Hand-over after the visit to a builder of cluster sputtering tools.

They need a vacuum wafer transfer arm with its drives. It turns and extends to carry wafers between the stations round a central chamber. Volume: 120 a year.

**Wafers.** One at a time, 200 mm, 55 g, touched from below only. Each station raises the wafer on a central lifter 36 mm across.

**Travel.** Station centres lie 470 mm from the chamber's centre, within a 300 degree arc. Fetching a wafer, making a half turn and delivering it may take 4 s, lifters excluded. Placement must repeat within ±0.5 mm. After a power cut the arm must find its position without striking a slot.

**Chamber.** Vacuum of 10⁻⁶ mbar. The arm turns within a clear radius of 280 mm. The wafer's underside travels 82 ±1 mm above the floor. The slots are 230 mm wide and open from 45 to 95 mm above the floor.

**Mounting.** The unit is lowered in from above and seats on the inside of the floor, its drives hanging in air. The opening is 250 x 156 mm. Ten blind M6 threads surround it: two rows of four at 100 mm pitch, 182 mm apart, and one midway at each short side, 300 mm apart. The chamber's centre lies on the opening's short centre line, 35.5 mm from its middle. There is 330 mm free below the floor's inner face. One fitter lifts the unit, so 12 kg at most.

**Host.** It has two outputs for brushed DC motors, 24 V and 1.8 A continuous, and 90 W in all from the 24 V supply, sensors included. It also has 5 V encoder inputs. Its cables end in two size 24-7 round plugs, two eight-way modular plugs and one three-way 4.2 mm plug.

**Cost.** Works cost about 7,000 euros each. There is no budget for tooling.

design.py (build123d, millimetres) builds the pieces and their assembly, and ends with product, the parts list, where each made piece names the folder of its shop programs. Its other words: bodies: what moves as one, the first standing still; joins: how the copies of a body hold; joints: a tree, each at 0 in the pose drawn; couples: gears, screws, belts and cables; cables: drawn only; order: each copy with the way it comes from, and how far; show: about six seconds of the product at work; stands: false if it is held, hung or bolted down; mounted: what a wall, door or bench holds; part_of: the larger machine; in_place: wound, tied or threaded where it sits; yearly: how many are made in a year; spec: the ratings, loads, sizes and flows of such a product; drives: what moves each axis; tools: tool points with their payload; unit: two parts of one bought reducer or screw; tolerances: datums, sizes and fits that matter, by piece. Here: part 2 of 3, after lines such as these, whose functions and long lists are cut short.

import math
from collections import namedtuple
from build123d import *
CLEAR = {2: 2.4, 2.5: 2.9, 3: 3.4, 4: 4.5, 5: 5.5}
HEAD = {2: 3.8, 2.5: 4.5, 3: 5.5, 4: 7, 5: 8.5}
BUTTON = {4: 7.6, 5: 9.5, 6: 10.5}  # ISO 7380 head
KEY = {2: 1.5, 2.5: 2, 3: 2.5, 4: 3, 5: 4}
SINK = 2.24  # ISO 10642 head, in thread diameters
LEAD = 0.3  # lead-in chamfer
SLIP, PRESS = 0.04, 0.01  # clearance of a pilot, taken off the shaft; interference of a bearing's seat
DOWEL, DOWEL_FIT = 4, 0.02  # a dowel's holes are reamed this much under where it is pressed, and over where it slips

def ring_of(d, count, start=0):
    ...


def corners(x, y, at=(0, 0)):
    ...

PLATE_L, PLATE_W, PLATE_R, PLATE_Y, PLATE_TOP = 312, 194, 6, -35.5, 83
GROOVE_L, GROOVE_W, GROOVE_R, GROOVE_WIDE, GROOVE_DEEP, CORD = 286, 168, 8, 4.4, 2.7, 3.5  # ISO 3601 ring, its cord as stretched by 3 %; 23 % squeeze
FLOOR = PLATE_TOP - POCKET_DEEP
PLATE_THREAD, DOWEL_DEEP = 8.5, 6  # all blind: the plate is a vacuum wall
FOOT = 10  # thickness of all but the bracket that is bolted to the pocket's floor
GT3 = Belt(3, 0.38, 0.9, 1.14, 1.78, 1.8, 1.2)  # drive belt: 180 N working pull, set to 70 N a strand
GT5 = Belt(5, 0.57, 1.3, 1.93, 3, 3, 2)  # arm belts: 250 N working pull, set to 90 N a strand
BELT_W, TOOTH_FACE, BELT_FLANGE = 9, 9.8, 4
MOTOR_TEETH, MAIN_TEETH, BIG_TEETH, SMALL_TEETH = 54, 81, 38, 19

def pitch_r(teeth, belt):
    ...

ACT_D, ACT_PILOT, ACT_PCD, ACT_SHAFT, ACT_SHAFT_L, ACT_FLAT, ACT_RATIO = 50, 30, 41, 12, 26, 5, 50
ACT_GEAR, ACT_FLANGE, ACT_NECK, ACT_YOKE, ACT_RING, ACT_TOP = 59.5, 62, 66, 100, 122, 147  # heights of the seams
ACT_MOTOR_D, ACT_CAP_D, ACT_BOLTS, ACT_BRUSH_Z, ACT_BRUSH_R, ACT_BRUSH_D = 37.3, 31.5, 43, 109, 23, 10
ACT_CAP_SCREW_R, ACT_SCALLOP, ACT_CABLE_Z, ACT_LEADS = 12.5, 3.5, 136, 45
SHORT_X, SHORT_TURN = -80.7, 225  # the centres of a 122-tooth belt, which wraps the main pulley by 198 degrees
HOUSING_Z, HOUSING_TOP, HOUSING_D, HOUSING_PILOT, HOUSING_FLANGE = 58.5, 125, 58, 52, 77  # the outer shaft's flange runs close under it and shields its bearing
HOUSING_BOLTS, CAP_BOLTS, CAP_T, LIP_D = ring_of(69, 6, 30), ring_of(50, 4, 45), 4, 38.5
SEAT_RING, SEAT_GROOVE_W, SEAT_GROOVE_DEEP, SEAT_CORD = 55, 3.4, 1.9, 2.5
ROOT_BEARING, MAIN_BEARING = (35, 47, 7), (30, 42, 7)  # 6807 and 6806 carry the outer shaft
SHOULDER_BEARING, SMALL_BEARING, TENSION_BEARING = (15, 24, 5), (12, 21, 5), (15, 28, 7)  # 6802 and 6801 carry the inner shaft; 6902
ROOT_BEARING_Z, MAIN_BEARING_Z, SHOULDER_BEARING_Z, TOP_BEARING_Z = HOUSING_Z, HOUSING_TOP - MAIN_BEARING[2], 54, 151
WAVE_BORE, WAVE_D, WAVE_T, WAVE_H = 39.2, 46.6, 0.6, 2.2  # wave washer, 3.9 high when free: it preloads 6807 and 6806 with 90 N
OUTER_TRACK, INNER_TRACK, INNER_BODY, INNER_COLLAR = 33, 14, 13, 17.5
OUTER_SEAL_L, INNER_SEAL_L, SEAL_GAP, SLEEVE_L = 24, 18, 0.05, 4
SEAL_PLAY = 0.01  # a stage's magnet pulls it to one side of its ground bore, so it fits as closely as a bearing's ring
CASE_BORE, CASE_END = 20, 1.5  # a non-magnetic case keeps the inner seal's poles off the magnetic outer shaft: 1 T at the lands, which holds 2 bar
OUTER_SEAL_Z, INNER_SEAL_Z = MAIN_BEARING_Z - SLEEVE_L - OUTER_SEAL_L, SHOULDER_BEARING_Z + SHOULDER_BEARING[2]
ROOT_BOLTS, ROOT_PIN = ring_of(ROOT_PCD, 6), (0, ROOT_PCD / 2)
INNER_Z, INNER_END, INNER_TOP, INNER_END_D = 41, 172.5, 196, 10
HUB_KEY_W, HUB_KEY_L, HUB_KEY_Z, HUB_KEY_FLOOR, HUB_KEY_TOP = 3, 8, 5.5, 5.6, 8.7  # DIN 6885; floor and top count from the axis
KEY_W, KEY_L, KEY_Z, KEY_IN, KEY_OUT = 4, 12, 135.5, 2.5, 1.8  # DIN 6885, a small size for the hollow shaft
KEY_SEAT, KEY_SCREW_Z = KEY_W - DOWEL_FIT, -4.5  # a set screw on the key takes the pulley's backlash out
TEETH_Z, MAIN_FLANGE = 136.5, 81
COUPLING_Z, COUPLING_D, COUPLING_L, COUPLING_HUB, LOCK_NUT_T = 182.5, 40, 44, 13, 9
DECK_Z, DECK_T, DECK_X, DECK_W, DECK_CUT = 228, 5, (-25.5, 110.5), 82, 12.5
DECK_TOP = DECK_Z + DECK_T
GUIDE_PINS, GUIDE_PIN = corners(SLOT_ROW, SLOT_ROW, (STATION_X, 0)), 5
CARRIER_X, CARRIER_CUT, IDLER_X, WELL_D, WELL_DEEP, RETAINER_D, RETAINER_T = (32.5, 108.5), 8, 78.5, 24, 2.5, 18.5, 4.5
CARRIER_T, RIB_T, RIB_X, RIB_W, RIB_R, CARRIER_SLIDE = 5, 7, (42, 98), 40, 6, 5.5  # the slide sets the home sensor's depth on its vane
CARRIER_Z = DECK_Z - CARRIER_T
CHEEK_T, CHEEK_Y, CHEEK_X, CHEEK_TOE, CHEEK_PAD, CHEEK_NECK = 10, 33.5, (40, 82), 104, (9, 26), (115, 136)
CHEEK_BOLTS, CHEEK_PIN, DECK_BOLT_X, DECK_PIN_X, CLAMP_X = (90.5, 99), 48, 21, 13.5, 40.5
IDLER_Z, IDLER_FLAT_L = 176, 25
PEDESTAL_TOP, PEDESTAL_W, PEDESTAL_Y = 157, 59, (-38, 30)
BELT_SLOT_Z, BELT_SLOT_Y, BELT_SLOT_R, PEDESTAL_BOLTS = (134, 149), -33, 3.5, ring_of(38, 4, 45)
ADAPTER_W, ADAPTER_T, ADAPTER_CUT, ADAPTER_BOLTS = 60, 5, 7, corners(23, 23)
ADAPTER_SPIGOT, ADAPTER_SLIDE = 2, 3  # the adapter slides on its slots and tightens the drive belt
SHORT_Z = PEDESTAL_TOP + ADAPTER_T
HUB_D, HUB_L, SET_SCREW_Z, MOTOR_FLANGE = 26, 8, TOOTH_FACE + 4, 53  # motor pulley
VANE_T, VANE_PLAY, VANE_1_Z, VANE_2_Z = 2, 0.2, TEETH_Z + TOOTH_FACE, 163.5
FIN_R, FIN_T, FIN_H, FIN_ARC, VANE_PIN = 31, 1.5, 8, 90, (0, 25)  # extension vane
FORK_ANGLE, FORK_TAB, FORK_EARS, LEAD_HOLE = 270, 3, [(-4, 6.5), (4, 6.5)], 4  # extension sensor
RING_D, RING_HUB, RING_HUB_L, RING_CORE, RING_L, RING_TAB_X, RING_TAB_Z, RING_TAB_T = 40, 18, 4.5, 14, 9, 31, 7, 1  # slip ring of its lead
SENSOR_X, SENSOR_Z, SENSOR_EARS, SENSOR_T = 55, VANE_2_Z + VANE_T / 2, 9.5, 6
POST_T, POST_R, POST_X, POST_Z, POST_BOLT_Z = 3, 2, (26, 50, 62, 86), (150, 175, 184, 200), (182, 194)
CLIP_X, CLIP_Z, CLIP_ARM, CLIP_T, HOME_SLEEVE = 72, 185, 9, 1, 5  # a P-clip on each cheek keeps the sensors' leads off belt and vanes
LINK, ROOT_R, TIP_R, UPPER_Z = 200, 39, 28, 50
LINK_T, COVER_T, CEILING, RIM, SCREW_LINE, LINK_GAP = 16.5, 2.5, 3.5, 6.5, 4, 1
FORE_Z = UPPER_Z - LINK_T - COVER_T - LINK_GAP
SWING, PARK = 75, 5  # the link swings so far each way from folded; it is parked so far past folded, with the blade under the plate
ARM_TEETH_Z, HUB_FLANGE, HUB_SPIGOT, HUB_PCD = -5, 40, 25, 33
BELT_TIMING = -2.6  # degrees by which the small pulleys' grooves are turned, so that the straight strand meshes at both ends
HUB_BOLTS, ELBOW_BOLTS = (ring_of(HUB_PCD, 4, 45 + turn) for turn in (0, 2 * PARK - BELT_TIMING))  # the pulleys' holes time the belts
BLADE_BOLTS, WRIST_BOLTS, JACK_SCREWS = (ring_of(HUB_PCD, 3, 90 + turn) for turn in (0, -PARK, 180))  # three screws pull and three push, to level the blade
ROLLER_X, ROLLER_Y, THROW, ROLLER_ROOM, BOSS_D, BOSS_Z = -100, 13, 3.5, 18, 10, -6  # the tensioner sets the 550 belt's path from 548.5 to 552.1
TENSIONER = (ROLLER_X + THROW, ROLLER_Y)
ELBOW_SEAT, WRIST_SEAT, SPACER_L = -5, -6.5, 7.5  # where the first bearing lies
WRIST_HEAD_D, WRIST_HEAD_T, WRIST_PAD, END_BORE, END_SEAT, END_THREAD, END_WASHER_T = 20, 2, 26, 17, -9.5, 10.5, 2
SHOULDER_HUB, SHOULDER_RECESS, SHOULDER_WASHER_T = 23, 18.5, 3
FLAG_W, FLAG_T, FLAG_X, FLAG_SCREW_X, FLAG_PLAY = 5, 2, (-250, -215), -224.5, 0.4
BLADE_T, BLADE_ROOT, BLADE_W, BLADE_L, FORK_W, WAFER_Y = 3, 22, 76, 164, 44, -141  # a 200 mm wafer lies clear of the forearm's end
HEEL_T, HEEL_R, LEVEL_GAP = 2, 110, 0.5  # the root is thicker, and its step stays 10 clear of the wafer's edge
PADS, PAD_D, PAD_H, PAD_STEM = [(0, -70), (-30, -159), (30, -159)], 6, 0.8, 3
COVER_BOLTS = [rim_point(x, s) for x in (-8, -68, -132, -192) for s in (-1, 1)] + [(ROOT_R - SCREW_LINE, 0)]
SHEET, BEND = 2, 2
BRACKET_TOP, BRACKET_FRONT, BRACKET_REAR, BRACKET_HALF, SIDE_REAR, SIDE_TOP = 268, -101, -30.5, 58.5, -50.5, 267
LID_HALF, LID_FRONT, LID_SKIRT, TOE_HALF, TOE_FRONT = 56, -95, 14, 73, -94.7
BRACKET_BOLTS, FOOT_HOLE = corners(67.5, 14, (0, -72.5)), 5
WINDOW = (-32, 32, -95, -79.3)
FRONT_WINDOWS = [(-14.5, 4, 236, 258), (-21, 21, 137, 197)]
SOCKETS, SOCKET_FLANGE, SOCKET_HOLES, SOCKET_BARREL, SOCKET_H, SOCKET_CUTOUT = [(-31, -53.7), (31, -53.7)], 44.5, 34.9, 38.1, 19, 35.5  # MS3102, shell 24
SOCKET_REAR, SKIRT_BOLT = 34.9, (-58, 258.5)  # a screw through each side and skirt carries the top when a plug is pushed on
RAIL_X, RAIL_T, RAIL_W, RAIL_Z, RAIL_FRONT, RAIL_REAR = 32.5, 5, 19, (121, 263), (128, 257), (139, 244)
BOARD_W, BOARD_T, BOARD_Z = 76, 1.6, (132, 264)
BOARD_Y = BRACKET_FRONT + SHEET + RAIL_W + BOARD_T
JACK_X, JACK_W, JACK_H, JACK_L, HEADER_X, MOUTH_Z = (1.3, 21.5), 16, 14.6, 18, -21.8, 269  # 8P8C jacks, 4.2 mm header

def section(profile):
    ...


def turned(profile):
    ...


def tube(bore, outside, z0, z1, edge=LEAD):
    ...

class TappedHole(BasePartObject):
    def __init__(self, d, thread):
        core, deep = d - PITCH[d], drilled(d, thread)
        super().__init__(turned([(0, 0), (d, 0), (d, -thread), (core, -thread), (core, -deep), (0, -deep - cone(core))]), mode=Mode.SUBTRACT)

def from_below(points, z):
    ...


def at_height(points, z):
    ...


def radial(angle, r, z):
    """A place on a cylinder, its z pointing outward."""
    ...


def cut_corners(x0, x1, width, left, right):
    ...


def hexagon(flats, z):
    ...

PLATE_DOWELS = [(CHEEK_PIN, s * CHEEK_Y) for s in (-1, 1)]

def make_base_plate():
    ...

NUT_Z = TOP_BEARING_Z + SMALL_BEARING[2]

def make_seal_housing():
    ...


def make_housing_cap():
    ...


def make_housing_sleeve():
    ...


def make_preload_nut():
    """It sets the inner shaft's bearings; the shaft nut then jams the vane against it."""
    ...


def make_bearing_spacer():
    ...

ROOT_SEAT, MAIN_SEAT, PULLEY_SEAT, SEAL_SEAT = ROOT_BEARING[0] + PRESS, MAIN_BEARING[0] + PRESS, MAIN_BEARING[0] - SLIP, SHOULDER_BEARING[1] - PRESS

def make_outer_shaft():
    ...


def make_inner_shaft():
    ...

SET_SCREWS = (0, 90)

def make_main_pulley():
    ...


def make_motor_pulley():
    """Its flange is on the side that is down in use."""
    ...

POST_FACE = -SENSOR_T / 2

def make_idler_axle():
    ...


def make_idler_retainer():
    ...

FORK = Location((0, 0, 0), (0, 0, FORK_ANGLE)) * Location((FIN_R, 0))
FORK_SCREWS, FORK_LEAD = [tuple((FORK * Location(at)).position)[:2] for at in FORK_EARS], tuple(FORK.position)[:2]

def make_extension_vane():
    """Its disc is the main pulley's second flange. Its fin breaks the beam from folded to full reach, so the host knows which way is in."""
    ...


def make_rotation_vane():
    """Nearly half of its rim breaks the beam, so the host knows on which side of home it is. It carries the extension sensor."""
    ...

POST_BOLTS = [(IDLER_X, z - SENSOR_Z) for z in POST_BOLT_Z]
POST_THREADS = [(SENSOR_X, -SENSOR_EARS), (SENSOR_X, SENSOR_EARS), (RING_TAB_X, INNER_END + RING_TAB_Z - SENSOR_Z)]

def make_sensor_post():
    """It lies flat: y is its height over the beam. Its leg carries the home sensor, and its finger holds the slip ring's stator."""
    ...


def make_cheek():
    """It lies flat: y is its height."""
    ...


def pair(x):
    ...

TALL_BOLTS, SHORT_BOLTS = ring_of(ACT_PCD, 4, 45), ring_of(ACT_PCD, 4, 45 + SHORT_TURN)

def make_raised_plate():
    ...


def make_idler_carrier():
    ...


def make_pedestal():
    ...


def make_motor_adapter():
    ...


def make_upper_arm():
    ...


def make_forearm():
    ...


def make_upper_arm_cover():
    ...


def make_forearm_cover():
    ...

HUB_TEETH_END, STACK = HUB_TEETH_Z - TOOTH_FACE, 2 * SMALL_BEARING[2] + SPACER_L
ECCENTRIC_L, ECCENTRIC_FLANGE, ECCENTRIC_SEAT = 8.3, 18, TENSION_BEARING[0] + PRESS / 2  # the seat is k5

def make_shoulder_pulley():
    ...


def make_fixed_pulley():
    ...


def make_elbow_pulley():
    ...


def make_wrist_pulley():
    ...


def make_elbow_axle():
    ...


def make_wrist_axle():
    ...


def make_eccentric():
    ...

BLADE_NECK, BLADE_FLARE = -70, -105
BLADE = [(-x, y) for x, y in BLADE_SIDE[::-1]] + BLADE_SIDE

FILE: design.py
def blade_outline():
    with BuildSketch() as sketch:
        Polygon(*BLADE, align=None)
        Circle(BLADE_ROOT)
        with Locations((0, WAFER_Y - BLADE_L / 2)):  # the station's lift pins rise through the fork
            SlotCenterToCenter(BLADE_L, FORK_W, rotation=90, mode=Mode.SUBTRACT)
        fillet(sketch.vertices().group_by(Axis.Y)[0], 5)
        fillet(sketch.vertices().filter_by_position(Axis.Y, BLADE_FLARE, BLADE_NECK), 20)
    return sketch.sketch


def make_blade():
    with BuildPart() as blade:
        extrude(blade_outline(), BLADE_T, dir=(0, 0, 1))
        extrude(blade_outline(), HEEL_T, dir=(0, 0, -1))
        with Locations((0, WAFER_Y)):
            Cylinder(HEEL_R, HEEL_T, align=(Align.CENTER, Align.CENTER, Align.MAX), mode=Mode.SUBTRACT)
        Hole(HUB_SPIGOT / 2)
        with Locations(*PADS):
            Hole(PAD_STEM / 2)
        with Locations(*from_below(BLADE_BOLTS, -HEEL_T)):
            CounterSinkHole(CLEAR[3] / 2, SINK * 3 / 2, counter_sink_angle=90)
        with Locations(*JACK_SCREWS):
            Hole(3 / 2)
    return blade.part


def make_tip_flag():
    with BuildPart() as flag:
        with BuildSketch():
            with Locations((sum(FLAG_X) / 2 - FLAG_SCREW_X, 0)):
                SlotOverall(FLAG_X[1] - FLAG_X[0], FLAG_W)
            Circle(CLEAR[2] / 2, mode=Mode.SUBTRACT)
        extrude(amount=FLAG_T)
    return flag.part


# ---- Connector bracket; z = 0 is the underside of its feet
KNEE, BRACKET_H = BEND + SHEET, BRACKET_TOP - FLOOR
SOCKET_BOLTS = [p for at in SOCKETS for p in corners(SOCKET_HOLES / 2, SOCKET_HOLES / 2, at)]
FRONT_HOLES = [(s * RAIL_X, z) for z in RAIL_FRONT for s in (-1, 1)]


def folded(plane, *points):
    """A strip of the sheet seen edge on, along the corners of its middle line."""
    with BuildSketch(plane) as strip:
        with BuildLine():
            FilletPolyline(*points, radius=BEND + SHEET / 2)
            offset(amount=SHEET / 2, side=Side.BOTH, kind=Kind.INTERSECTION)
        make_face()
        for (a, b), (c, d) in (points[:2], points[:-3:-1]):  # square ends
            with Locations(Location((a, b), math.degrees(math.atan2(d - b, c - a)))):
                Rectangle(SHEET, 2 * SHEET, align=(Align.MAX, Align.CENTER), mode=Mode.SUBTRACT)
    return strip.sketch


def make_bracket():
    mid, start = SHEET / 2, KNEE + SHEET
    wall, side, lid, skirt, flat = BRACKET_FRONT + mid, BRACKET_HALF - mid, BRACKET_H - mid, LID_HALF - mid, LID_HALF - KNEE
    with BuildPart() as bracket:
        extrude(folded(Plane.XY.offset(start), (-side, SIDE_REAR), (-side, wall), (side, wall), (side, SIDE_REAR)), SIDE_TOP - FLOOR - start, dir=(0, 0, 1))
        with Locations((0, BRACKET_FRONT, BRACKET_H - start)):  # reliefs beside the top's bend
            Box(2 * (BRACKET_HALF - KNEE), 4 * SHEET, start, align=(Align.CENTER, Align.CENTER, Align.MIN), mode=Mode.SUBTRACT)
        extrude(folded(Plane.YZ.offset(-flat), (wall, BRACKET_H - start), (wall, lid), (BRACKET_REAR, lid)), 2 * flat, dir=(1, 0, 0))
        low = BRACKET_H - LID_SKIRT
        extrude(folded(Plane.XZ.offset(-LID_FRONT), (-skirt, low), (-skirt, lid), (skirt, lid), (skirt, low)), BRACKET_REAR - LID_FRONT, dir=(0, 1, 0))
        for s in (-1, 1):  # feet
            extrude(folded(Plane.XZ.offset(-TOE_FRONT), (s * side, start), (s * side, mid), (s * TOE_HALF, mid)), SIDE_REAR - TOE_FRONT, dir=(0, 1, 0))
        with BuildSketch(Plane.XY.offset(BRACKET_H)):
            with Locations((WINDOW[0], WINDOW[2])):
                Rectangle(WINDOW[1] - WINDOW[0], WINDOW[3] - WINDOW[2], align=Align.MIN)
            with Locations(*SOCKETS):
                Circle(SOCKET_CUTOUT / 2)
            with Locations(*SOCKET_BOLTS):
                Circle(CLEAR[3] / 2)
        extrude(amount=-SHEET, mode=Mode.SUBTRACT)
        with BuildSketch(Plane.XZ.offset(-BRACKET_FRONT)):
            for x0, x1, z0, z1 in FRONT_WINDOWS:
                with Locations((x0, z0 - FLOOR)):
                    Rectangle(x1 - x0, z1 - z0, align=Align.MIN)
            with Locations(*[(x, z - FLOOR) for x, z in FRONT_HOLES]):
                Circle(CLEAR[3] / 2)
        extrude(amount=-SHEET, mode=Mode.SUBTRACT)
        with Locations(*at_height(BRACKET_BOLTS, SHEET)):
            Hole(FOOT_HOLE / 2, SHEET)
        with Locations(*[Location((s * BRACKET_HALF, SKIRT_BOLT[0], SKIRT_BOLT[1] - FLOOR), (0, 90 * s, 0)) for s in (-1, 1)]):
            CounterSinkHole(CLEAR[3] / 2, SINK * 3 / 2, 3 * SHEET, 90)
    return bracket.part


RAIL_THREAD = 7.5


def make_board_rail():
    with BuildPart() as rail:
        Box(RAIL_T, RAIL_W, RAIL_Z[1] - RAIL_Z[0], align=(Align.CENTER, Align.CENTER, Align.MIN))
        with Locations(*[Location((0, s * RAIL_W / 2, z - RAIL_Z[0]), (-90 * s, 0, 0)) for s, row in ((-1, RAIL_FRONT), (1, RAIL_REAR)) for z in row]):
            TappedHole(3, RAIL_THREAD)
    return rail.part


BOARD_HOLES = [(s * RAIL_X, z - BOARD_Z[0]) for z in RAIL_REAR for s in (-1, 1)]
JACK_ROW, HEADER_ROW, HEADER_PITCH, HEADER_HOLE = MOUTH_Z - BOARD_Z[0] - 14, MOUTH_Z - BOARD_Z[0] - 11, 4.2, 1.8
JACK_PEGS = [(x + s * 11.43 / 2, JACK_ROW + 6.35) for x in JACK_X for s in (-1, 1)]


def make_interface_board():
    with BuildPart() as board:
        with BuildSketch():
            Rectangle(BOARD_W, BOARD_Z[1] - BOARD_Z[0], align=(Align.CENTER, Align.MIN))
            with Locations(*BOARD_HOLES, *JACK_PEGS):
                Circle(3.2 / 2, mode=Mode.SUBTRACT)
            with Locations(*[(HEADER_X + k * HEADER_PITCH, HEADER_ROW) for k in (-1, 0, 1)]):
                Circle(HEADER_HOLE / 2, mode=Mode.SUBTRACT)
        extrude(amount=BOARD_T)
    return board.part


# ---- Bought: fasteners and bearings
def make_socket_screw(d, length):
    with BuildPart() as screw:
        revolve(section([(0, -length), (d, -length, d / 10), (d, 0), (HEAD[d], 0), (HEAD[d], d, d / 10), (0, d)]), Axis.Z)
        extrude(hexagon(KEY[d], d), -d / 2, mode=Mode.SUBTRACT)
    return screw.part


def make_sunk_screw(d, length):
    with BuildPart() as screw:
        revolve(section([(0, -length), (d, -length, d / 10), (d, -(SINK - 1) * d / 2), (SINK * d, 0), (0, 0)]), Axis.Z)
        extrude(hexagon(KEY[d] - 0.5, 0), -d / 3, mode=Mode.SUBTRACT)
    return screw.part


def make_button_screw(d, length):
    with BuildPart() as screw:
        revolve(section([(0, -length), (d, -length, d / 10), (d, 0), (BUTTON[d], 0), (BUTTON[d], d / 10), (1.5 * d, 0.38 * d), (0.8 * d, 0.55 * d), (0, 0.55 * d)]), Axis.Z)
        extrude(hexagon(0.6 * d, 0.55 * d), -d / 3, mode=Mode.SUBTRACT)
    return screw.part


def make_pan_screw(d, length, washer=0):
    with BuildPart() as screw:
        revolve(section([(0, -length), (d, -length, d / 10), (d, 0), (1.87 * d, 0), (1.87 * d, 0.8 * d + washer), (0, 0.8 * d + washer)]), Axis.Z)
        fillet(screw.edges().sort_by(Axis.Z)[-1], 0.45 * d)
        if washer:
            Cylinder(1.25 * d, washer, align=(Align.CENTER, Align.CENTER, Align.MIN))
        with Locations((0, 0, 0.8 * d + washer)):
            for turn in (0, 90):
                Box(d, d / 4, d, rotation=(0, 0, turn), mode=Mode.SUBTRACT)
    return screw.part


def make_set_screw(d, length):
    with BuildPart() as screw:
        revolve(section([(0, -length), (d, -length, d / 10), (d, 0), (0, 0)]), Axis.Z)
        extrude(hexagon(d / 2, 0), -d / 2, mode=Mode.SUBTRACT)
    return screw.part


def make_washer(bore, outside, thick):
    return turned([(bore, 0), (outside, 0), (outside, thick), (bore, thick)])


def make_dowel(d, length):
    return turned([(0, 0), (d, 0, d / 10), (d, length, d / 10), (0, length)])


def make_nut(d, flats, thick):
    with BuildPart() as nut:
        extrude(hexagon(flats, 0), thick)
        Hole(d / 2)
    return nut.part


def make_lock_nut():
    with BuildPart() as nut:  # KMK6
        revolve(section([(30, 0), (37, 0), (45, 2), (45, LOCK_NUT_T, LEAD), (30, LOCK_NUT_T)]), Axis.Z)
        with PolarLocations(45 / 2, 4):
            Box(4, 5, 20, mode=Mode.SUBTRACT)
    return nut.part


def make_key(length, width):
    with BuildPart() as key:
        with BuildSketch():
            SlotOverall(length, width)
        extrude(amount=width)
    return key.part


def make_wave_washer():
    """At its working height, with three waves."""
    wave, turns = (WAVE_H - WAVE_T) / 2, [math.radians(10 * k) for k in range(36)]
    rims = [Edge.make_spline([(d / 2 * math.cos(a), d / 2 * math.sin(a), wave + wave * math.cos(3 * a)) for a in turns], periodic=True) for d in (WAVE_BORE, WAVE_D)]
    with BuildPart() as washer:
        extrude(Face.make_surface_from_curves(*rims), WAVE_T, dir=(0, 0, 1))
    return washer.part


def make_inner_ring(bore, outside, wide):
    return turned(tube(bore, bore + (outside - bore) * 0.32, 0, wide, 0.2))


def make_outer_ring(bore, outside, wide):
    return turned(tube(bore + (outside - bore) * 0.38, outside, 0, wide, 0.2))


def make_roller():
    return turned(tube(*TENSION_BEARING[:2], 0, TENSION_BEARING[2]))


def make_o_ring(bore, cord):
    with BuildPart() as ring:
        Torus((bore + cord) / 2, cord / 2)
    return ring.part


def make_main_o_ring():
    hug = GROOVE_WIDE - CORD + 0.1  # it is stretched onto the groove's inner wall
    with BuildPart() as ring:
        with BuildSketch(mode=Mode.PRIVATE) as line:
            RectangleRounded(GROOVE_L - hug, GROOVE_W - hug, GROOVE_R - hug / 2)
        with BuildSketch(Plane.XZ):
            with Locations(((GROOVE_L - hug) / 2, 0)):
                Circle(CORD / 2)
        sweep(path=line.wire())
    return ring.part


OUTER_POLE, INNER_POLE, SEAL_GROOVE, SEAL_CORD = OUTER_SEAL_L / 3, (INNER_SEAL_L - 2 * CASE_END) / 3, (1.15, 2.1), 1.5  # poles and magnet are equally long
CASE_GROOVES = (INNER_SEAL_L / 6, 5 * INNER_SEAL_L / 6)


def seal_grooves(outside, heights):
    with BuildSketch(Plane.XZ) as sketch:
        with Locations(*[(outside / 2, z) for z in heights]):
            Rectangle(2 * SEAL_GROOVE[0], SEAL_GROOVE[1])
    return sketch.sketch


def make_seal_pole(track, outside, length, o_ring=False):
    """Pole ring of a magnetic-fluid stage: each of its four lands holds a ring of fluid."""
    bore = track + 2 * SEAL_GAP
    with BuildPart() as pole:
        revolve(section(tube(bore, outside, 0, length, 0.2)), Axis.Z)
        with BuildSketch(Plane.XZ):
            with Locations(*[(bore / 2, k * length / 4) for k in range(5)]):
                Rectangle(1.4, 0.15 * length)
        revolve(axis=Axis.Z, mode=Mode.SUBTRACT)
        if o_ring:
            revolve(seal_grooves(outside, [length / 2]), Axis.Z, mode=Mode.SUBTRACT)
    return pole.part


def make_seal_magnet(bore, outside, length):
    return turned(tube(bore, outside, 0, length, 0.1))


def make_seal_case():
    outside = SEAL_SEAT - SEAL_PLAY
    with BuildPart() as case:
        revolve(section(tube(CASE_BORE, outside, 0, INNER_SEAL_L)), Axis.Z)
        revolve(seal_grooves(outside, CASE_GROOVES), Axis.Z, mode=Mode.SUBTRACT)
    return case.part


def make_coupling():
    """Bellows between two slit hubs, each drawn shut by a screw."""
    folds = [(COUPLING_D - 2 - 6 * (k % 2), COUPLING_HUB + k * (COUPLING_L - 2 * COUPLING_HUB) / 10) for k in range(11)]
    top = COUPLING_L - COUPLING_HUB
    with BuildPart() as coupling:
        revolve(section([(INNER_END_D, 0, LEAD), (COUPLING_D, 0, 0.5), (COUPLING_D, COUPLING_HUB), *folds, (COUPLING_D, top), (COUPLING_D, COUPLING_L, 0.5),
                         (ACT_SHAFT, COUPLING_L, LEAD), (ACT_SHAFT, top), *[(d - 1.5, z) for d, z in folds[::-1]], (INNER_END_D, COUPLING_HUB)]), Axis.Z)
        for z in (COUPLING_HUB / 2 - 1, top + COUPLING_HUB / 2 + 1):
            with Locations((-COUPLING_D / 4, 0, z)):
                Box(COUPLING_D / 2, 1.2, COUPLING_HUB - 2, mode=Mode.SUBTRACT)
            with Locations(Location((-COUPLING_D / 3, -6, z), (90, 0, 0))):
                Cylinder(3.8, 16, align=(Align.CENTER, Align.CENTER, Align.MIN), mode=Mode.SUBTRACT)
                add(make_socket_screw(4, 12))
    return coupling.part


def make_belt(size, wheels):
    """wheels: (x, y, teeth) in the order that the belt passes them, anticlockwise; a negative number is the pitch radius of a roller on its back."""
    radii = [pitch_r(n, size) if n > 0 else n for _, _, n in wheels]
    leave = []
    for k, (x, y, _) in enumerate(wheels):
        u, v, _ = wheels[(k + 1) % len(wheels)]
        leave.append(math.atan2(v - y, u - x) - math.acos((radii[k] - radii[(k + 1) % len(wheels)]) / math.hypot(u - x, v - y)))

    def on(k, angle, out=0.0):
        x, y, _ = wheels[k % len(wheels)]
        r = radii[k % len(wheels)] + out
        return Vector(x + r * math.cos(angle), y + r * math.sin(angle))

    wraps = [(b - a) % math.tau if r > 0 else -((a - b) % math.tau) for a, b, r in zip(leave[-1:] + leave, leave, radii)]

    def loop(out):
        with BuildLine(mode=Mode.PRIVATE) as line:
            for k in range(len(wheels)):
                ThreePointArc(*[on(k, leave[k] - wraps[k] * f, out) for f in (1, 0.5, 0)])
                Line(on(k, leave[k], out), on(k + 1, leave[k], out))
        return line.wire()

    cord = loop(0)
    first, count = cord.param_at_point(on(0, 0)), round(cord.length / size.pitch)
    inward = (size.land + size.tooth - size.tooth_w / 2) * (cord % first).Y
    teeth = [cord @ t + Vector(0, 0, inward).cross(cord % t) for t in ((first + k / count) % 1 for k in range(count))]
    back, land = loop(size.back), loop(-size.land)
    with BuildPart() as belt:
        with BuildSketch():
            make_face(back.edges())
            make_face(land.edges(), mode=Mode.SUBTRACT)
            with Locations(*teeth):
                Circle(size.tooth_w / 2)
        extrude(amount=BELT_W, dir=(0, 0, 1))
    return belt.part


def make_drive_belt():
    return make_belt(GT3, [(0, 0, MAIN_TEETH), (SHORT_X, 0, MOTOR_TEETH)])


def make_arm_belt():
    return make_belt(GT5, [(0, 0, BIG_TEETH), (ROLLER_X, ROLLER_Y, -TENSION_BEARING[1] / 2 - GT5.back), (-LINK, 0, SMALL_TEETH)])


def make_wafer_pad():
    return turned([(0, -PAD_H), (PAD_D, -PAD_H, 0.3), (PAD_D, 0), (PAD_STEM + 0.2, 0), (PAD_STEM + 0.2, BLADE_T, 0.4), (0, BLADE_T)])


# ---- Bought: the actuator's parts
ACT_SCREWS, ACT_CAP_SCREWS = ring_of(ACT_BOLTS, 8, 22.5), ring_of(2 * ACT_CAP_SCREW_R, 2, 87)
OUTPUT_BEARING, ROTOR_BEARING, OUTPUT_BEARINGS, ROTOR_BEARINGS = (12, 28, 8), (5, 16, 5), (1, 17), (60, 116)


def make_gear_housing():
    with BuildPart() as housing:
        revolve(section([(22, -2), (ACT_PILOT - SLIP, -2, LEAD), (ACT_PILOT - SLIP, 0), (ACT_D, 0, 0.5), (ACT_D, ACT_GEAR, LEAD), (39, ACT_GEAR), (39, 26),
                         (28, 26), (28, 1), (22, 1)]), Axis.Z)
        with Locations(*from_below(TALL_BOLTS, 0)):
            Hole(4 / 2, 10)
        with Locations(*at_height(ACT_SCREWS, ACT_GEAR)):
            Hole(2.5 / 2, 8)
    return housing.part


def make_circular_spline():
    return turned(tube(35.8, 39, 48, ACT_GEAR, 0.1))


def make_flexspline():
    """The cup and the output shaft that it drives."""
    with BuildPart() as cup:
        revolve(section([(0, -ACT_SHAFT_L), (ACT_SHAFT, -ACT_SHAFT_L, 0.5), (ACT_SHAFT, 25), (16, 25), (16, 29), (35.6, 29, 0.5), (35.6, 56), (34.6, 56), (34.6, 30), (18, 30),
                         (18, 33), (0, 33)]), Axis.Z)
        with Locations((ACT_FLAT, 0, -ACT_SHAFT_L)):
            Box(2, ACT_SHAFT, ACT_SHAFT_L - 4, align=(Align.MIN, Align.CENTER, Align.MIN), mode=Mode.SUBTRACT)
    return cup.part


def make_wave_generator():
    return turned([(5, 45), (12, 45), (12, 49), (34.4, 49, LEAD), (34.4, 55.5, LEAD), (26, 55.5), (26, 54), (5, 54)])


def make_motor_flange():
    with BuildPart() as flange:
        revolve(section([(12, ACT_GEAR), (ACT_D, ACT_GEAR, LEAD), (ACT_D, ACT_FLANGE, LEAD), (ACT_MOTOR_D, ACT_FLANGE), (ACT_MOTOR_D, ACT_NECK, 0.2), (16, ACT_NECK),
                         (16, 60), (12, 60)]), Axis.Z)
        with Locations(*ACT_SCREWS):
            Hole(2.5 / 2, 2 * ACT_FLANGE)
    return flange.part


def make_motor_yoke():
    return turned(tube(32, ACT_MOTOR_D, ACT_NECK, ACT_YOKE, 0.2))


def make_motor_magnets():
    with BuildPart() as magnets:
        revolve(section(tube(24, 32, 70, 96)), Axis.Z)
        with Locations((0, 0, 83)):
            for turn in (0, 90):
                Box(40, 4, 24, rotation=(0, 0, turn), mode=Mode.SUBTRACT)
    return magnets.part


def make_armature():
    with BuildPart() as armature:
        revolve(section([(0, 45), (5, 45), (5, 67), (18, 67, 2), (18, 72), (23, 72), (23, 94), (18, 94), (18, 101, 2), (10, 101), (10, 114), (5, 114), (5, 131), (0, 131)]), Axis.Z)
        with Locations((0, 0, 83)):
            with PolarLocations(11.5, 13):
                Box(4, 1.2, 22, mode=Mode.SUBTRACT)
    return armature.part


def make_brush_ring():
    with BuildPart() as ring:
        revolve(section([(31, ACT_YOKE), (ACT_MOTOR_D, ACT_YOKE, 0.2), (ACT_MOTOR_D, ACT_RING, LEAD), (12, ACT_RING), (12, 121), (16, 121), (16, 116), (31, 116)]), Axis.Z)
        with Locations(*[radial(a, ACT_MOTOR_D / 2, ACT_BRUSH_Z) for a in (0, 90, 180, 270, ACT_LEADS, ACT_LEADS + 180)]):
            Hole(4, 5)
        with Locations(*at_height(ACT_CAP_SCREWS, ACT_RING)):
            Hole(2 / 2, 5)
    return ring.part


def make_brush_cap():
    """The slotted cap with its holder and carbon brush; z = 0 is the motor's axis."""
    skin = ACT_MOTOR_D / 2
    with BuildPart() as cap:
        revolve(section([(0, 10), (8, 10), (8, skin), (ACT_BRUSH_D - 0.6, skin), (ACT_BRUSH_D - 0.6, ACT_BRUSH_R - 2.4), (ACT_BRUSH_D, ACT_BRUSH_R - 2.4, 0.2),
                         (ACT_BRUSH_D, ACT_BRUSH_R, 0.4), (0, ACT_BRUSH_R)]), Axis.Z)
        with Locations((0, 0, ACT_BRUSH_R)):
            Box(1, 6.5, 2, mode=Mode.SUBTRACT)
        with Locations((0, 0, ACT_BRUSH_R - 1.2)):
            with PolarLocations(ACT_BRUSH_D / 2, 16):
                Box(0.4, 0.6, 2.4, mode=Mode.SUBTRACT)
        with BuildSketch(Plane.XZ):  # two rings part the knurl
            with Locations(*[(ACT_BRUSH_D / 2, ACT_BRUSH_R - z) for z in (0.9, 1.7)]):
                Rectangle(0.6, 0.3)
        revolve(axis=Axis.Z, mode=Mode.SUBTRACT)
        with Locations((0, 0, 5.05)):
            Box(5, 3, 5, align=(Align.CENTER, Align.CENTER, Align.MIN))
    return cap.part


def make_ring_plug(head, bore=0):
    """Closes the brush ring's inspection hole; with a bore it is the grommet of the motor's leads."""
    skin = ACT_MOTOR_D / 2
    return turned([(bore, skin - 4), (8, skin - 4), (8, skin), (head, skin), (head, skin + 0.5, 0.3), (bore, skin + 0.5)])


def make_encoder_disc():
    return turned([(5, 124), (9, 124), (9, 129), (21, 129), (21, 129.8), (5, 129.8)])


def make_encoder_board():
    with BuildPart() as board:
        revolve(section([(0, 132), (28, 132), (28, 133.2), (0, 133.2)]), Axis.Z)
        with Locations((-11, 0, ACT_RING)):  # the reader straddles the disc
            Box(5, 8, 10, align=(Align.CENTER, Align.CENTER, Align.MIN))
        with Locations((-9, 0, 129.4)):
            Box(4, 8, 1.6, mode=Mode.SUBTRACT)
        with Locations((0, 0, 134.2)):  # line driver and the cable's pads
            Box(10, 5, 2)
        with Locations(*ACT_CAP_SCREWS):
            Hole(1.2, 2 * ACT_TOP)
    return board.part


def rounded_boss(d, high, blend):
    with BuildPart() as boss:
        Cylinder(d / 2, high, align=(Align.CENTER, Align.CENTER, Align.MIN))
        fillet(boss.edges().filter_by(GeomType.CIRCLE).sort_by(Axis.Z)[-1], blend)
    return boss.part


def make_encoder_cap():
    shoulder = ACT_TOP - ACT_SCALLOP
    with BuildPart() as scallop:  # a blended seat for each screw
        with BuildSketch(Plane.XZ) as side:
            Polygon((0, 0), (3.8, 0), (4.4, ACT_SCALLOP + 0.1), (8, ACT_SCALLOP + 0.1), (8, ACT_SCALLOP + 1), (0, ACT_SCALLOP + 1), align=None)
            fillet(side.vertices().sort_by_distance((4.4, ACT_SCALLOP, 0))[0], 2.6)
            fillet(side.vertices().sort_by_distance((3.8, 0, 0))[0], 1)
        revolve(axis=Axis.Z)
    with BuildPart() as cap:
        revolve(section([(ACT_CAP_D - 2.4, ACT_RING), (ACT_CAP_D, ACT_RING), (ACT_CAP_D, ACT_TOP), (0, ACT_TOP), (0, shoulder - 1.2), (ACT_CAP_D - 2.4, shoulder - 1.2)]), Axis.Z)
        fillet(cap.edges().sort_by(Axis.Z)[-1], 2)
        with Locations(*at_height(ACT_CAP_SCREWS, shoulder)):
            add(scallop.part, mode=Mode.SUBTRACT)
        with Locations(radial(ACT_LEADS, ACT_CAP_D / 2 - 1, ACT_CABLE_Z)):  # the cable's bush
            add(rounded_boss(8, 2.5, 1.2))
            Hole(2.5, 3)
        with Locations(*at_height(ring_of(ACT_CAP_D - 4, 2, ACT_LEADS + 90), ACT_RING)):  # bosses over the motor's tie screws
            add(rounded_boss(6.4, 2.2, 1.5))
        with Locations(*at_height(ACT_CAP_SCREWS, shoulder)):
            Hole(2.1 / 2, ACT_SCALLOP)
    return cap.part


# ---- Bought: connectors and sensors
THIN_PINS, THICK_PINS = ring_of(21, 12) + [(0, -4.8), (0, 4.8)], [(-3.7, 0), (3.7, 0)]  # insert 24-7


INSERT_RIB = [(26, -5), (28.6, -5), (28.6, -2), (26, -2)]  # it keeps the insert in the shell
INSERT_SEAM = [(25, 6.5), (25.8, 6.5), (25.8, 7), (25, 7)]


def make_receptacle_shell():
    with BuildPart() as shell:
        with BuildSketch():
            RectangleRounded(SOCKET_FLANGE, SOCKET_FLANGE, 4.5)
        extrude(amount=3)
        Hole(27 / 2)
        revolve(section([(27, -10), (SOCKET_REAR, -10, 0.5), (SOCKET_REAR, 1), (SOCKET_BARREL, 1), (SOCKET_BARREL, SOCKET_H, 0.5), (35, SOCKET_H, LEAD), (35, 6), (27, 6)]), Axis.Z)
        revolve(section(INSERT_RIB), Axis.Z, mode=Mode.SUBTRACT)
        with Locations((0, 17, 6)):  # polarising key
            Box(1.4, 2.4, SOCKET_H - 7, align=(Align.CENTER, Align.CENTER, Align.MIN))
        with Locations(*corners(SOCKET_HOLES / 2, SOCKET_HOLES / 2)):
            Hole(3.7 / 2)
    return shell.part


def make_receptacle_insert():
    with BuildPart() as insert:
        revolve(section([(0, -9), (27, -9), (27, 7, 0.4), (0, 7)]), Axis.Z)
        revolve(section(INSERT_RIB), Axis.Z)
        revolve(section(INSERT_SEAM), Axis.Z, mode=Mode.SUBTRACT)
        for pins, d in ((THIN_PINS, 1.6), (THICK_PINS, 2.4)):
            with Locations(*at_height(pins, 7)):
                CounterBoreHole(d / 2, d / 2 + 0.9, 1)
    return insert.part


def make_receptacle_pins():
    with BuildPart() as contacts:
        for pins, d in ((THIN_PINS, 1.6), (THICK_PINS, 2.4)):
            with Locations(*pins):
                add(turned([(0, -13), (d + 1, -13), (d + 1, -9), (d, -9), (d, 6), (d + 0.8, 6), (d + 0.8, 6.5), (d, 6.5), (d, 16, d / 3), (0, 16)]))
    return contacts.part


def make_jack():
    """In the board's coordinates: its mouth is at y = 0 and it lies on z = 0."""
    with BuildPart() as jack:
        Box(JACK_W, JACK_L, JACK_H, align=(Align.CENTER, Align.MAX, Align.MIN))
        for wide, z0, z1 in ((11.9, 4, 11), (6.3, 2.3, 4), (4.1, 1, 2.3)):  # IEC 60603-7 opening
            with Locations((0, 0, z0)):
                Box(wide, 14, z1 - z0, align=(Align.CENTER, Align.MAX, Align.MIN), mode=Mode.SUBTRACT)
        with Locations(*[((k - 3.5) * 1.02, -2, 11) for k in range(8)]):
            Box(0.45, 12, 1.6, align=(Align.CENTER, Align.MAX, Align.MAX))
    return jack.part


def make_power_header():
    wide, long, high, rib, cell = 13.8, 13, 5.8, 0.7, 1.8
    middle = rib + high / 2
    with BuildPart() as header:
        with Locations((0, 0, rib)):
            Box(wide, long, high, align=(Align.CENTER, Align.MAX, Align.MIN))
        with Locations(*[(x, 0) for x in (-5.6, -2.1, 2.1, 5.6)]):  # stand-off ribs
            Box(0.7, long, rib, align=(Align.CENTER, Align.MAX, Align.MIN))
        with Locations((wide / 2, 0, middle)):  # polarising rib
            Box(1.3, long, 3, align=(Align.MIN, Align.MAX, Align.CENTER))
        with Locations((0, -3, rib + high)):  # latch ramp
            Box(3.4, 3, 1.4, align=(Align.CENTER, Align.MAX, Align.MIN))
        with BuildSketch(Plane.XZ):  # keyed cells
            with Locations(*[(k * HEADER_PITCH, middle) for k in (-1, 0, 1)]):
                Polygon(*cut_corners(-cell, cell, 2 * cell, 0, 0.8), align=None)
        extrude(amount=10, mode=Mode.SUBTRACT)
        with Locations(*[(k * HEADER_PITCH, -3, middle) for k in (-1, 0, 1)]):
            Box(1.1, 7, 1.1, align=(Align.CENTER, Align.MAX, Align.CENTER))
    return header.part


def make_sensor_plug():
    with BuildPart() as plug:  # 2.5 mm header with its keyed plug
        Box(9.9, 5.8, 7, align=(Align.CENTER, Align.CENTER, Align.MIN))
        Box(8.2, 4.2, 10, align=(Align.CENTER, Align.CENTER, Align.MIN))
    return plug.part


def make_home_sensor():
    """Its screws are at x = 0; the slot opens toward -x."""
    with BuildPart() as sensor:
        with Locations((-13.5, 0)):
            Box(17, SENSOR_T, 13, align=(Align.MIN, Align.CENTER, Align.CENTER))
            Box(8, SENSOR_T, 5, align=(Align.MIN, Align.CENTER, Align.CENTER), mode=Mode.SUBTRACT)
        with BuildSketch(Plane.XZ):
            SlotCenterToCenter(2 * SENSOR_EARS, 7, rotation=90)
            with Locations((0, -SENSOR_EARS), (0, SENSOR_EARS)):
                Circle(3.2 / 2, mode=Mode.SUBTRACT)
        extrude(amount=SENSOR_T / 2)
    return sensor.part


def make_extension_sensor():
    """It hangs from z = 0; its slot opens downward and runs along y."""
    hanging = (Align.CENTER, Align.CENTER, Align.MAX)
    with BuildPart() as sensor:
        Box(13.4, SENSOR_T, 12, align=hanging)
        with Locations((0, 0, -4)):
            Box(6, SENSOR_T, 8, align=hanging, mode=Mode.SUBTRACT)
        Box(13.4, 10, FORK_TAB, align=(Align.CENTER, Align.MIN, Align.MAX))
        with Locations(*FORK_EARS):
            Hole(3.2 / 2)
    return sensor.part

def make_slip_ring_rotor():
    with BuildPart() as rotor:
        revolve(section([(INNER_END_D, 0, LEAD), (RING_HUB, 0, LEAD), (RING_HUB, RING_HUB_L), (RING_CORE, RING_HUB_L), (RING_CORE, RING_L), (INNER_END_D, RING_L, LEAD)]), Axis.Z)
        with Locations(radial(90, RING_HUB / 2, RING_HUB_L / 2)):
            Hole(3 / 2, RING_HUB / 2)
    return rotor.part


def make_slip_ring_stator():
    """Its tab is slotted, so the sensor post can be set without loading its bearing."""
    with BuildPart() as stator:
        revolve(section(tube(RING_CORE + 0.1, RING_D, RING_HUB_L + 0.2, RING_L)), Axis.Z)
        with BuildSketch(Plane.XZ.offset(-POST_FACE)):
            with Locations((RING_TAB_X, RING_TAB_Z)):
                Rectangle(RING_TAB_X - RING_D / 2 + 2, 3, align=(Align.MAX, Align.CENTER))
                SlotCenterToCenter(CARRIER_SLIDE, 7)
                SlotCenterToCenter(CARRIER_SLIDE, 3.2, mode=Mode.SUBTRACT)
        extrude(amount=-RING_TAB_T)
    return stator.part


def make_cable_clip():
    """Its screw is at the origin; the cable runs along x."""
    r = HOME_SLEEVE / 2 + CLIP_T
    with BuildPart() as clip:
        with BuildSketch(Plane.YZ):
            with Locations((-CLIP_ARM, 0)):
                Rectangle(CLIP_ARM + 5, 2 * CLIP_T, align=Align.MIN)
            with Locations((-CLIP_ARM, r)):
                Circle(r)
                Circle(HOME_SLEEVE / 2, mode=Mode.SUBTRACT)
        extrude(amount=9.5 / 2, both=True)
        Hole(4.3 / 2)
    return clip.part


def make_cable_tie(bundle):
    with BuildPart() as tie:
        revolve(section(tube(bundle, bundle + 2, -1.25, 1.25, 0.2)), Axis.Z)
        with Locations((bundle / 2 + 2.2, 0)):
            Box(3.6, 4.6, 4.4)
        with Locations((bundle / 2 + 4, 0)):  # the mouth of its lock
            Box(2, 2.8, 1.4, mode=Mode.SUBTRACT)
    return tie.part


# ---- Places
TALL, SHORT = Location((0, 0, DECK_TOP)), Location((SHORT_X, 0, SHORT_Z), (0, 0, SHORT_TURN))
ACTUATORS, OUTPUTS = (TALL, SHORT), (TALL, Location((SHORT_X, 0, SHORT_Z)))
BOARD = Location((0, BOARD_Y, BOARD_Z[0]), (90, 0, 0))
RECEPTACLES = [Location((*at, BRACKET_TOP), (0, 0, turn)) for at, turn in zip(SOCKETS, (0, 90))]
UPPER, FORE = Location((0, 0, UPPER_Z)), Location((-LINK, 0, FORE_Z), (0, 0, 2 * PARK)) * Location((LINK, 0))
LINKS, WRIST_AT = (UPPER, FORE), (FORE.position.X, FORE.position.Y)
HAND = Location((*WRIST_AT, HEEL_T), (0, 0, PARK))
POST_AT, FORK_AT = Location((0, POST_FACE, SENSOR_Z), (90, 0, 0)), Location((0, 0, VANE_2_Z)) * FORK
SMALL_BEARINGS = [(0, 0, TOP_BEARING_Z),
                  (-LINK, 0, UPPER_Z + ELBOW_SEAT - SMALL_BEARING[2]), (-LINK, 0, UPPER_Z + ELBOW_SEAT - STACK),
                  (*WRIST_AT, FORE_Z + WRIST_SEAT - SMALL_BEARING[2]), (*WRIST_AT, FORE_Z + WRIST_SEAT - STACK)]
END_SCREWS = [(-LINK, 0, FORE_Z + END_SEAT), SMALL_BEARINGS[-1]]
CLIPS = [Location((CLIP_X, s * CHEEK_Y - CHEEK_T / 2, CLIP_Z), (90, 0, 0)) for s in (-1, 1)]
SKIRT_SCREWS = [Location((s * BRACKET_HALF, *SKIRT_BOLT), (0, 90 * s, 0)) for s in (-1, 1)]
SOCKET_SCREWS = [(x + s * SOCKET_HOLES / 2, y + s * SOCKET_HOLES / 2) for x, y in SOCKETS for s in (-1, 1)]
TIES, BUNDLE = [((89, -5, 318), (0.45, -0.45, -0.77), (0.6, -0.45, 0.6)), ((29, 13, 295), (-0.45, 0.85, 0.25), (0.3, 0.45, -1))], 7.5  # where, along, toward the head
LEAD_TIES, LEAD_PAIR = [((29, 6.5, 287), (-0.5, 0.75, 0.45), (0.3, 0.5, -1)), ((-101.5, -23.5, 237), (0.75, -0.5, -0.45), (0, 0.3, -1))], 4.2
DOWN = Location((0, 0, 0), (180, 0, 0))


def up(z, x=0, y=0):
    return Location((x, y, z))


def tied(at, way, head):
    return Plane(at, x_dir=Vector(way).cross(Vector(head)).cross(Vector(way)), z_dir=way).location


if __name__ == "__main__":
    m4x16, m4_sunk, m3_sunk, m3x8_sunk = make_socket_screw(4, 16), make_sunk_screw(4, 12), make_sunk_screw(3, 10), make_sunk_screw(3, 8)
    dowel, cheek, rail, arm_belt, brush_cap = make_dowel(DOWEL, 12), make_cheek(), make_board_rail(), make_arm_belt(), make_brush_cap()
    flange_screw, pan_screw, m3_nut = make_socket_screw(2.5, 8), make_pan_screw(3, 8), make_nut(3, 5.5, 2.4)
    assembly = Compound(children=[
        up(PLATE_TOP) * make_base_plate(),  # Base plate-1
        up(PLATE_TOP - GROOVE_DEEP + CORD / 2, 0, PLATE_Y) * make_main_o_ring(),  # Main O-ring-1
        up(FLOOR - SEAT_GROOVE_DEEP / 2) * make_o_ring(SEAT_RING, SEAT_CORD),  # Flange O-ring-1
        up(HOUSING_Z) * make_seal_housing(),  # Seal housing-1
        *[place * m4x16 for place in at_height(HOUSING_BOLTS, FLOOR + FOOT)],  # Housing screw
        up(HOUSING_TOP) * make_housing_cap(),  # Housing cap-1
        *[place * make_socket_screw(3, 10) for place in at_height(CAP_BOLTS, HOUSING_TOP + CAP_T)],  # Cap screw
        up(MAIN_BEARING_Z - SLEEVE_L) * make_housing_sleeve(),  # Housing sleeve-1
        up(MAIN_BEARING_Z) * make_outer_ring(*MAIN_BEARING),  # Main bearing outer ring-1
        up(MAIN_BEARING_Z) * make_inner_ring(*MAIN_BEARING),  # Main bearing inner ring-1
        up(ROOT_BEARING_Z) * make_outer_ring(*ROOT_BEARING),  # Root bearing outer ring-1
        up(ROOT_BEARING_Z) * make_inner_ring(*ROOT_BEARING),  # Root bearing inner ring-1
        up(ROOT_BEARING_Z + ROOT_BEARING[2]) * make_wave_washer(),  # Wave washer-1
        *[up(OUTER_SEAL_Z + k * OUTER_POLE) * make_seal_pole(OUTER_TRACK, MAIN_BEARING[1] - SEAL_PLAY, OUTER_POLE, True) for k in (0, 2)],  # Outer seal
        up(OUTER_SEAL_Z + OUTER_POLE) * make_seal_magnet(OUTER_TRACK + 2, MAIN_BEARING[1] - 1, OUTER_POLE),  # Outer seal magnet-1
        *[up(OUTER_SEAL_Z + k * OUTER_POLE) * make_o_ring(MAIN_BEARING[1] - 2.6, SEAL_CORD) for k in (0.5, 2.5)],  # Outer seal O-ring
        up(UPPER_Z) * make_outer_shaft(),  # Outer shaft-1
        up(INNER_SEAL_Z) * make_seal_case(),  # Inner seal case-1
        *[up(INNER_SEAL_Z + CASE_END + k * INNER_POLE) * make_seal_pole(INNER_TRACK, CASE_BORE, INNER_POLE) for k in (0, 2)],  # Inner seal
        up(INNER_SEAL_Z + CASE_END + INNER_POLE) * make_seal_magnet(INNER_TRACK + 1, CASE_BORE, INNER_POLE),  # Inner seal magnet-1
        *[up(INNER_SEAL_Z + z) * make_o_ring(SHOULDER_BEARING[1] - 2.6, SEAL_CORD) for z in CASE_GROOVES],  # Inner seal O-ring
        up(SHOULDER_BEARING_Z) * make_outer_ring(*SHOULDER_BEARING),  # Shoulder bearing outer ring-1
        up(SHOULDER_BEARING_Z) * make_inner_ring(*SHOULDER_BEARING),  # Shoulder bearing inner ring-1
        *[Location(at) * make_outer_ring(*SMALL_BEARING) for at in SMALL_BEARINGS],  # Bearing outer ring
        *[Location(at) * make_inner_ring(*SMALL_BEARING) for at in SMALL_BEARINGS],  # Bearing inner ring
        up(INNER_Z) * make_inner_shaft(),  # Inner shaft-1
        radial(0, MAIN_BEARING[0] / 2 - KEY_IN, KEY_Z) * make_key(KEY_L, KEY_W),  # Key-1
        radial(0, HUB_KEY_FLOOR, INNER_Z + HUB_KEY_Z) * make_key(HUB_KEY_L, HUB_KEY_W),  # Hub key-1
        up(TEETH_Z) * make_main_pulley(),  # Main pulley-1
        radial(0, MAIN_BEARING[0] / 2 - KEY_IN + KEY_W + 3, TEETH_Z + KEY_SCREW_Z) * make_set_screw(3, 3),  # Key screw-1
        up(VANE_1_Z - DOWEL_DEEP, *VANE_PIN) * make_dowel(DOWEL, 8),  # Vane dowel-1
        up(VANE_1_Z) * make_extension_vane(),  # Extension vane-1
        up(VANE_1_Z + VANE_T) * make_lock_nut(),  # Lock nut-1
        up(NUT_Z) * make_preload_nut(),  # Preload nut-1
        up(VANE_2_Z) * make_rotation_vane(),  # Rotation vane-1
        up(VANE_2_Z + VANE_T) * make_nut(12, 18, 6),  # Shaft nut-1
        FORK_AT * make_extension_sensor(),  # Extension sensor-1
        *[place * make_socket_screw(3, 5) for place in from_below(FORK_SCREWS, VANE_2_Z - FORK_TAB)],  # Vane screw
        up(INNER_END) * make_slip_ring_rotor(),  # Slip ring rotor-1
        up(INNER_END) * make_slip_ring_stator(),  # Slip ring stator-1
        radial(90, INNER_END_D / 2 + 4, INNER_END + RING_HUB_L / 2) * make_set_screw(3, 4),  # Slip ring screw-1
        up(COUPLING_Z) * make_coupling(),  # Coupling-1
        POST_AT * make_sensor_post(),  # Sensor post-1
        *[POST_AT * place * make_socket_screw(4, 10) for place in at_height(POST_BOLTS, POST_T)],  # Post screw
        up(SENSOR_Z, SENSOR_X) * make_home_sensor(),  # Home sensor-1
        *[POST_AT * place * make_socket_screw(3, 6) for place in from_below(POST_THREADS[:2], -SENSOR_T / 2)],  # Sensor screw
        POST_AT * up(-RING_TAB_T, *POST_THREADS[2]) * DOWN * make_socket_screw(3, 5),  # Stator screw-1
        up(TEETH_Z + 0.4) * make_drive_belt(),  # Drive belt-1
        *[Location((0, s * CHEEK_Y, FLOOR), (90, 0, 0)) * cheek for s in (-1, 1)],  # Cheek
        *[place * make_cable_clip() for place in CLIPS],  # Cable clip
        *[place * up(2 * CLIP_T) * make_socket_screw(4, 8) for place in CLIPS],  # Clip screw
        *[place * dowel for place in at_height(PLATE_DOWELS, FLOOR - DOWEL_DEEP) + at_height(pair(DECK_PIN_X), DECK_Z - DOWEL_DEEP - 1)],  # Stand dowel
        *[up(FLOOR + FOOT, x, s * CHEEK_Y) * m4x16 for x in CHEEK_BOLTS for s in (-1, 1)],  # Cheek screw
        up(CARRIER_Z) * make_idler_carrier(),  # Idler carrier-1
        *[place * make_dowel(GUIDE_PIN, 8) for place in at_height(GUIDE_PINS, CARRIER_Z)],  # Guide pin
        up(IDLER_Z, IDLER_X) * make_idler_axle(),  # Idler axle-1
        up(DECK_Z - WELL_DEEP, IDLER_X) * make_idler_retainer(),  # Idler retainer-1
        up(DECK_Z) * make_raised_plate(),  # Raised plate-1
        *[place * make_socket_screw(4, 12) for place in at_height(pair(DECK_BOLT_X), DECK_TOP)],  # Plate screw
        *[place * make_washer(4.3, 9, 0.8) for place in at_height(pair(CLAMP_X), DECK_TOP)],  # Clamp washer
        *[place * make_socket_screw(4, 20) for place in at_height(pair(CLAMP_X), DECK_TOP + 0.8)],  # Clamp screw
        up(FLOOR, SHORT_X) * make_pedestal(),  # Pedestal-1
        *[up(FLOOR + FOOT, SHORT_X + x, y) * m4x16 for x, y in PEDESTAL_BOLTS],  # Pedestal screw
        up(PEDESTAL_TOP, SHORT_X) * make_motor_adapter(),  # Motor adapter-1
        *[up(SHORT_Z, SHORT_X + x, y) * make_washer(4.3, 9, 0.8) for x, y in ADAPTER_BOLTS],  # Adapter washer
        *[up(SHORT_Z + 0.8, SHORT_X + x, y) * make_socket_screw(4, 12) for x, y in ADAPTER_BOLTS],  # Adapter screw
        *[up(z, x0 + x, y) * DOWN * m4_sunk for x0, z, ring in ((0, DECK_Z, TALL_BOLTS), (SHORT_X, PEDESTAL_TOP - ADAPTER_SPIGOT, SHORT_BOLTS)) for x, y in ring],  # Actuator screw
        up(TEETH_Z, SHORT_X) * make_motor_pulley(),  # Motor pulley-1
        *[up(TEETH_Z, SHORT_X) * radial(a, r + 6, SET_SCREW_Z) * make_set_screw(4, 6) for a, r in zip(SET_SCREWS, (ACT_FLAT, ACT_SHAFT / 2))],  # Set screw
        *[place * make_gear_housing() for place in ACTUATORS],  # Gear housing
        *[place * make_circular_spline() for place in ACTUATORS],  # Circular spline
        *[place * make_flexspline() for place in OUTPUTS],  # Flexspline
        *[place * up(z) * make_outer_ring(*OUTPUT_BEARING) for place in ACTUATORS for z in OUTPUT_BEARINGS],  # Output bearing outer ring
        *[place * up(z) * make_inner_ring(*OUTPUT_BEARING) for place in ACTUATORS for z in OUTPUT_BEARINGS],  # Output bearing inner ring
        *[place * make_wave_generator() for place in ACTUATORS],  # Wave generator
        *[place * make_motor_flange() for place in ACTUATORS],  # Motor flange
        *[place * up(ACT_FLANGE, x, y) * flange_screw for place in ACTUATORS for x, y in ACT_SCREWS],  # Flange screw
        *[place * make_motor_yoke() for place in ACTUATORS],  # Motor yoke
        *[place * make_motor_magnets() for place in ACTUATORS],  # Motor magnets
        *[place * make_armature() for place in ACTUATORS],  # Armature
        *[place * up(z) * make_outer_ring(*ROTOR_BEARING) for place in ACTUATORS for z in ROTOR_BEARINGS],  # Rotor bearing outer ring
        *[place * up(z) * make_inner_ring(*ROTOR_BEARING) for place in ACTUATORS for z in ROTOR_BEARINGS],  # Rotor bearing inner ring
        *[place * make_brush_ring() for place in ACTUATORS],  # Brush ring
        *[place * radial(a, 0, ACT_BRUSH_Z) * brush_cap for place in ACTUATORS for a in (0, 90, 180, 270)],  # Brush cap
        *[place * radial(ACT_LEADS + 180, 0, ACT_BRUSH_Z) * make_ring_plug(12) for place in ACTUATORS],  # Ring plug
        *[place * radial(ACT_LEADS, 0, ACT_BRUSH_Z) * make_ring_plug(10, 5) for place in ACTUATORS],  # Lead grommet
        *[place * make_encoder_disc() for place in ACTUATORS],  # Encoder disc
        *[place * make_encoder_board() for place in ACTUATORS],  # Encoder reader
        *[place * make_encoder_cap() for place in ACTUATORS],  # Encoder cap
        *[place * up(ACT_TOP - ACT_SCALLOP, x, y) * make_pan_screw(2, 25, 1) for place in ACTUATORS for x, y in ACT_CAP_SCREWS],  # Encoder cap screw
        up(UPPER_Z) * make_upper_arm(),  # Upper arm-1
        *[place * m3_sunk for place in from_below(ROOT_BOLTS, UPPER_Z - CEILING)],  # Root screw
        up(UPPER_Z - 7.5, *ROOT_PIN) * dowel,  # Stop pin-1
        up(UPPER_Z - FLAG_T, FLAG_SCREW_X) * make_tip_flag(),  # Tip flag-1
        up(UPPER_Z, FLAG_SCREW_X) * make_socket_screw(2, 6),  # Flag screw-1
        up(UPPER_Z) * make_shoulder_pulley(),  # Shoulder pulley-1
        up(UPPER_Z + END_SEAT - SHOULDER_WASHER_T) * make_washer(6.4, 17, SHOULDER_WASHER_T),  # Shoulder washer-1
        up(UPPER_Z + END_SEAT - SHOULDER_WASHER_T) * DOWN * make_button_screw(6, 12),  # Shoulder screw-1
        Location((-LINK, 0, UPPER_Z), (0, 0, 2 * PARK + BELT_TIMING)) * make_elbow_axle(),  # Elbow axle-1
        Location((-LINK, 0, UPPER_Z), (0, 0, BELT_TIMING)) * make_elbow_pulley(),  # Elbow pulley-1
        *[Location(SMALL_BEARINGS[k]) * up(SMALL_BEARING[2]) * make_bearing_spacer() for k in (2, 4)],  # Bearing spacer
        *[link * up(ARM_TEETH_Z - 0.25 - BELT_W) * arm_belt for link in LINKS],  # Arm belt
        *[link * up(BOSS_Z, ROLLER_X, ROLLER_Y) * make_eccentric() for link in LINKS],  # Eccentric
        *[link * up(BOSS_Z - ECCENTRIC_L + 1, ROLLER_X, ROLLER_Y) * make_roller() for link in LINKS],  # Tension roller
        *[link * up(BOSS_Z - ECCENTRIC_L, *TENSIONER) * DOWN * make_button_screw(4, 14) for link in LINKS],  # Eccentric screw
        up(UPPER_Z - LINK_T - COVER_T) * make_upper_arm_cover(),  # Upper arm cover-1
        *[link * place * m3x8_sunk for link in LINKS for place in from_below(COVER_BOLTS, -LINK_T - COVER_T)],  # Cover screw
        FORE * make_forearm(),  # Forearm-1
        *[FORE * up(-CEILING, x - LINK, y) * DOWN * m3x8_sunk for x, y in HUB_BOLTS],  # Elbow screw
        FORE * Location((-LINK, 0, 0), (0, 0, BELT_TIMING)) * make_fixed_pulley(),  # Fixed pulley-1
        FORE * make_wrist_axle(),  # Wrist axle-1
        FORE * make_wrist_pulley(),  # Wrist pulley-1
        *[Location(at) * up(-END_WASHER_T) * make_washer(5.3, 15, END_WASHER_T) for at in END_SCREWS],  # End washer
        *[Location(at) * up(-END_WASHER_T) * DOWN * make_button_screw(5, 10) for at in END_SCREWS],  # End screw
        FORE * up(-LINK_T - COVER_T) * make_forearm_cover(),  # Forearm cover-1
        HAND * make_blade(),  # Blade-1
        *[HAND * place * m3_sunk for place in from_below(BLADE_BOLTS, -HEEL_T)],  # Blade screw
        *[HAND * place * make_set_screw(3, 5) for place in from_below(JACK_SCREWS, BLADE_T + LEVEL_GAP - 5)],  # Jack screw
        *[HAND * place * make_wafer_pad() for place in at_height(PADS, 0)],  # Wafer pad
        up(FLOOR) * make_bracket(),  # Bracket-1
        *[place * make_socket_screw(4, 8) for place in at_height(BRACKET_BOLTS, FLOOR + SHEET)],  # Bracket screw
        *[place * make_receptacle_shell() for place in RECEPTACLES],  # Receptacle
        *[place * make_receptacle_insert() for place in RECEPTACLES],  # Receptacle insert
        *[place * make_receptacle_pins() for place in RECEPTACLES],  # Receptacle pins
        *[place * make_socket_screw(3, 8) for place in at_height(SOCKET_SCREWS, BRACKET_TOP + 3)],  # Receptacle screw
        *[place * m3_nut for place in from_below(SOCKET_SCREWS, BRACKET_TOP - SHEET)],  # Receptacle nut
        *[place * m3x8_sunk for place in SKIRT_SCREWS],  # Skirt screw
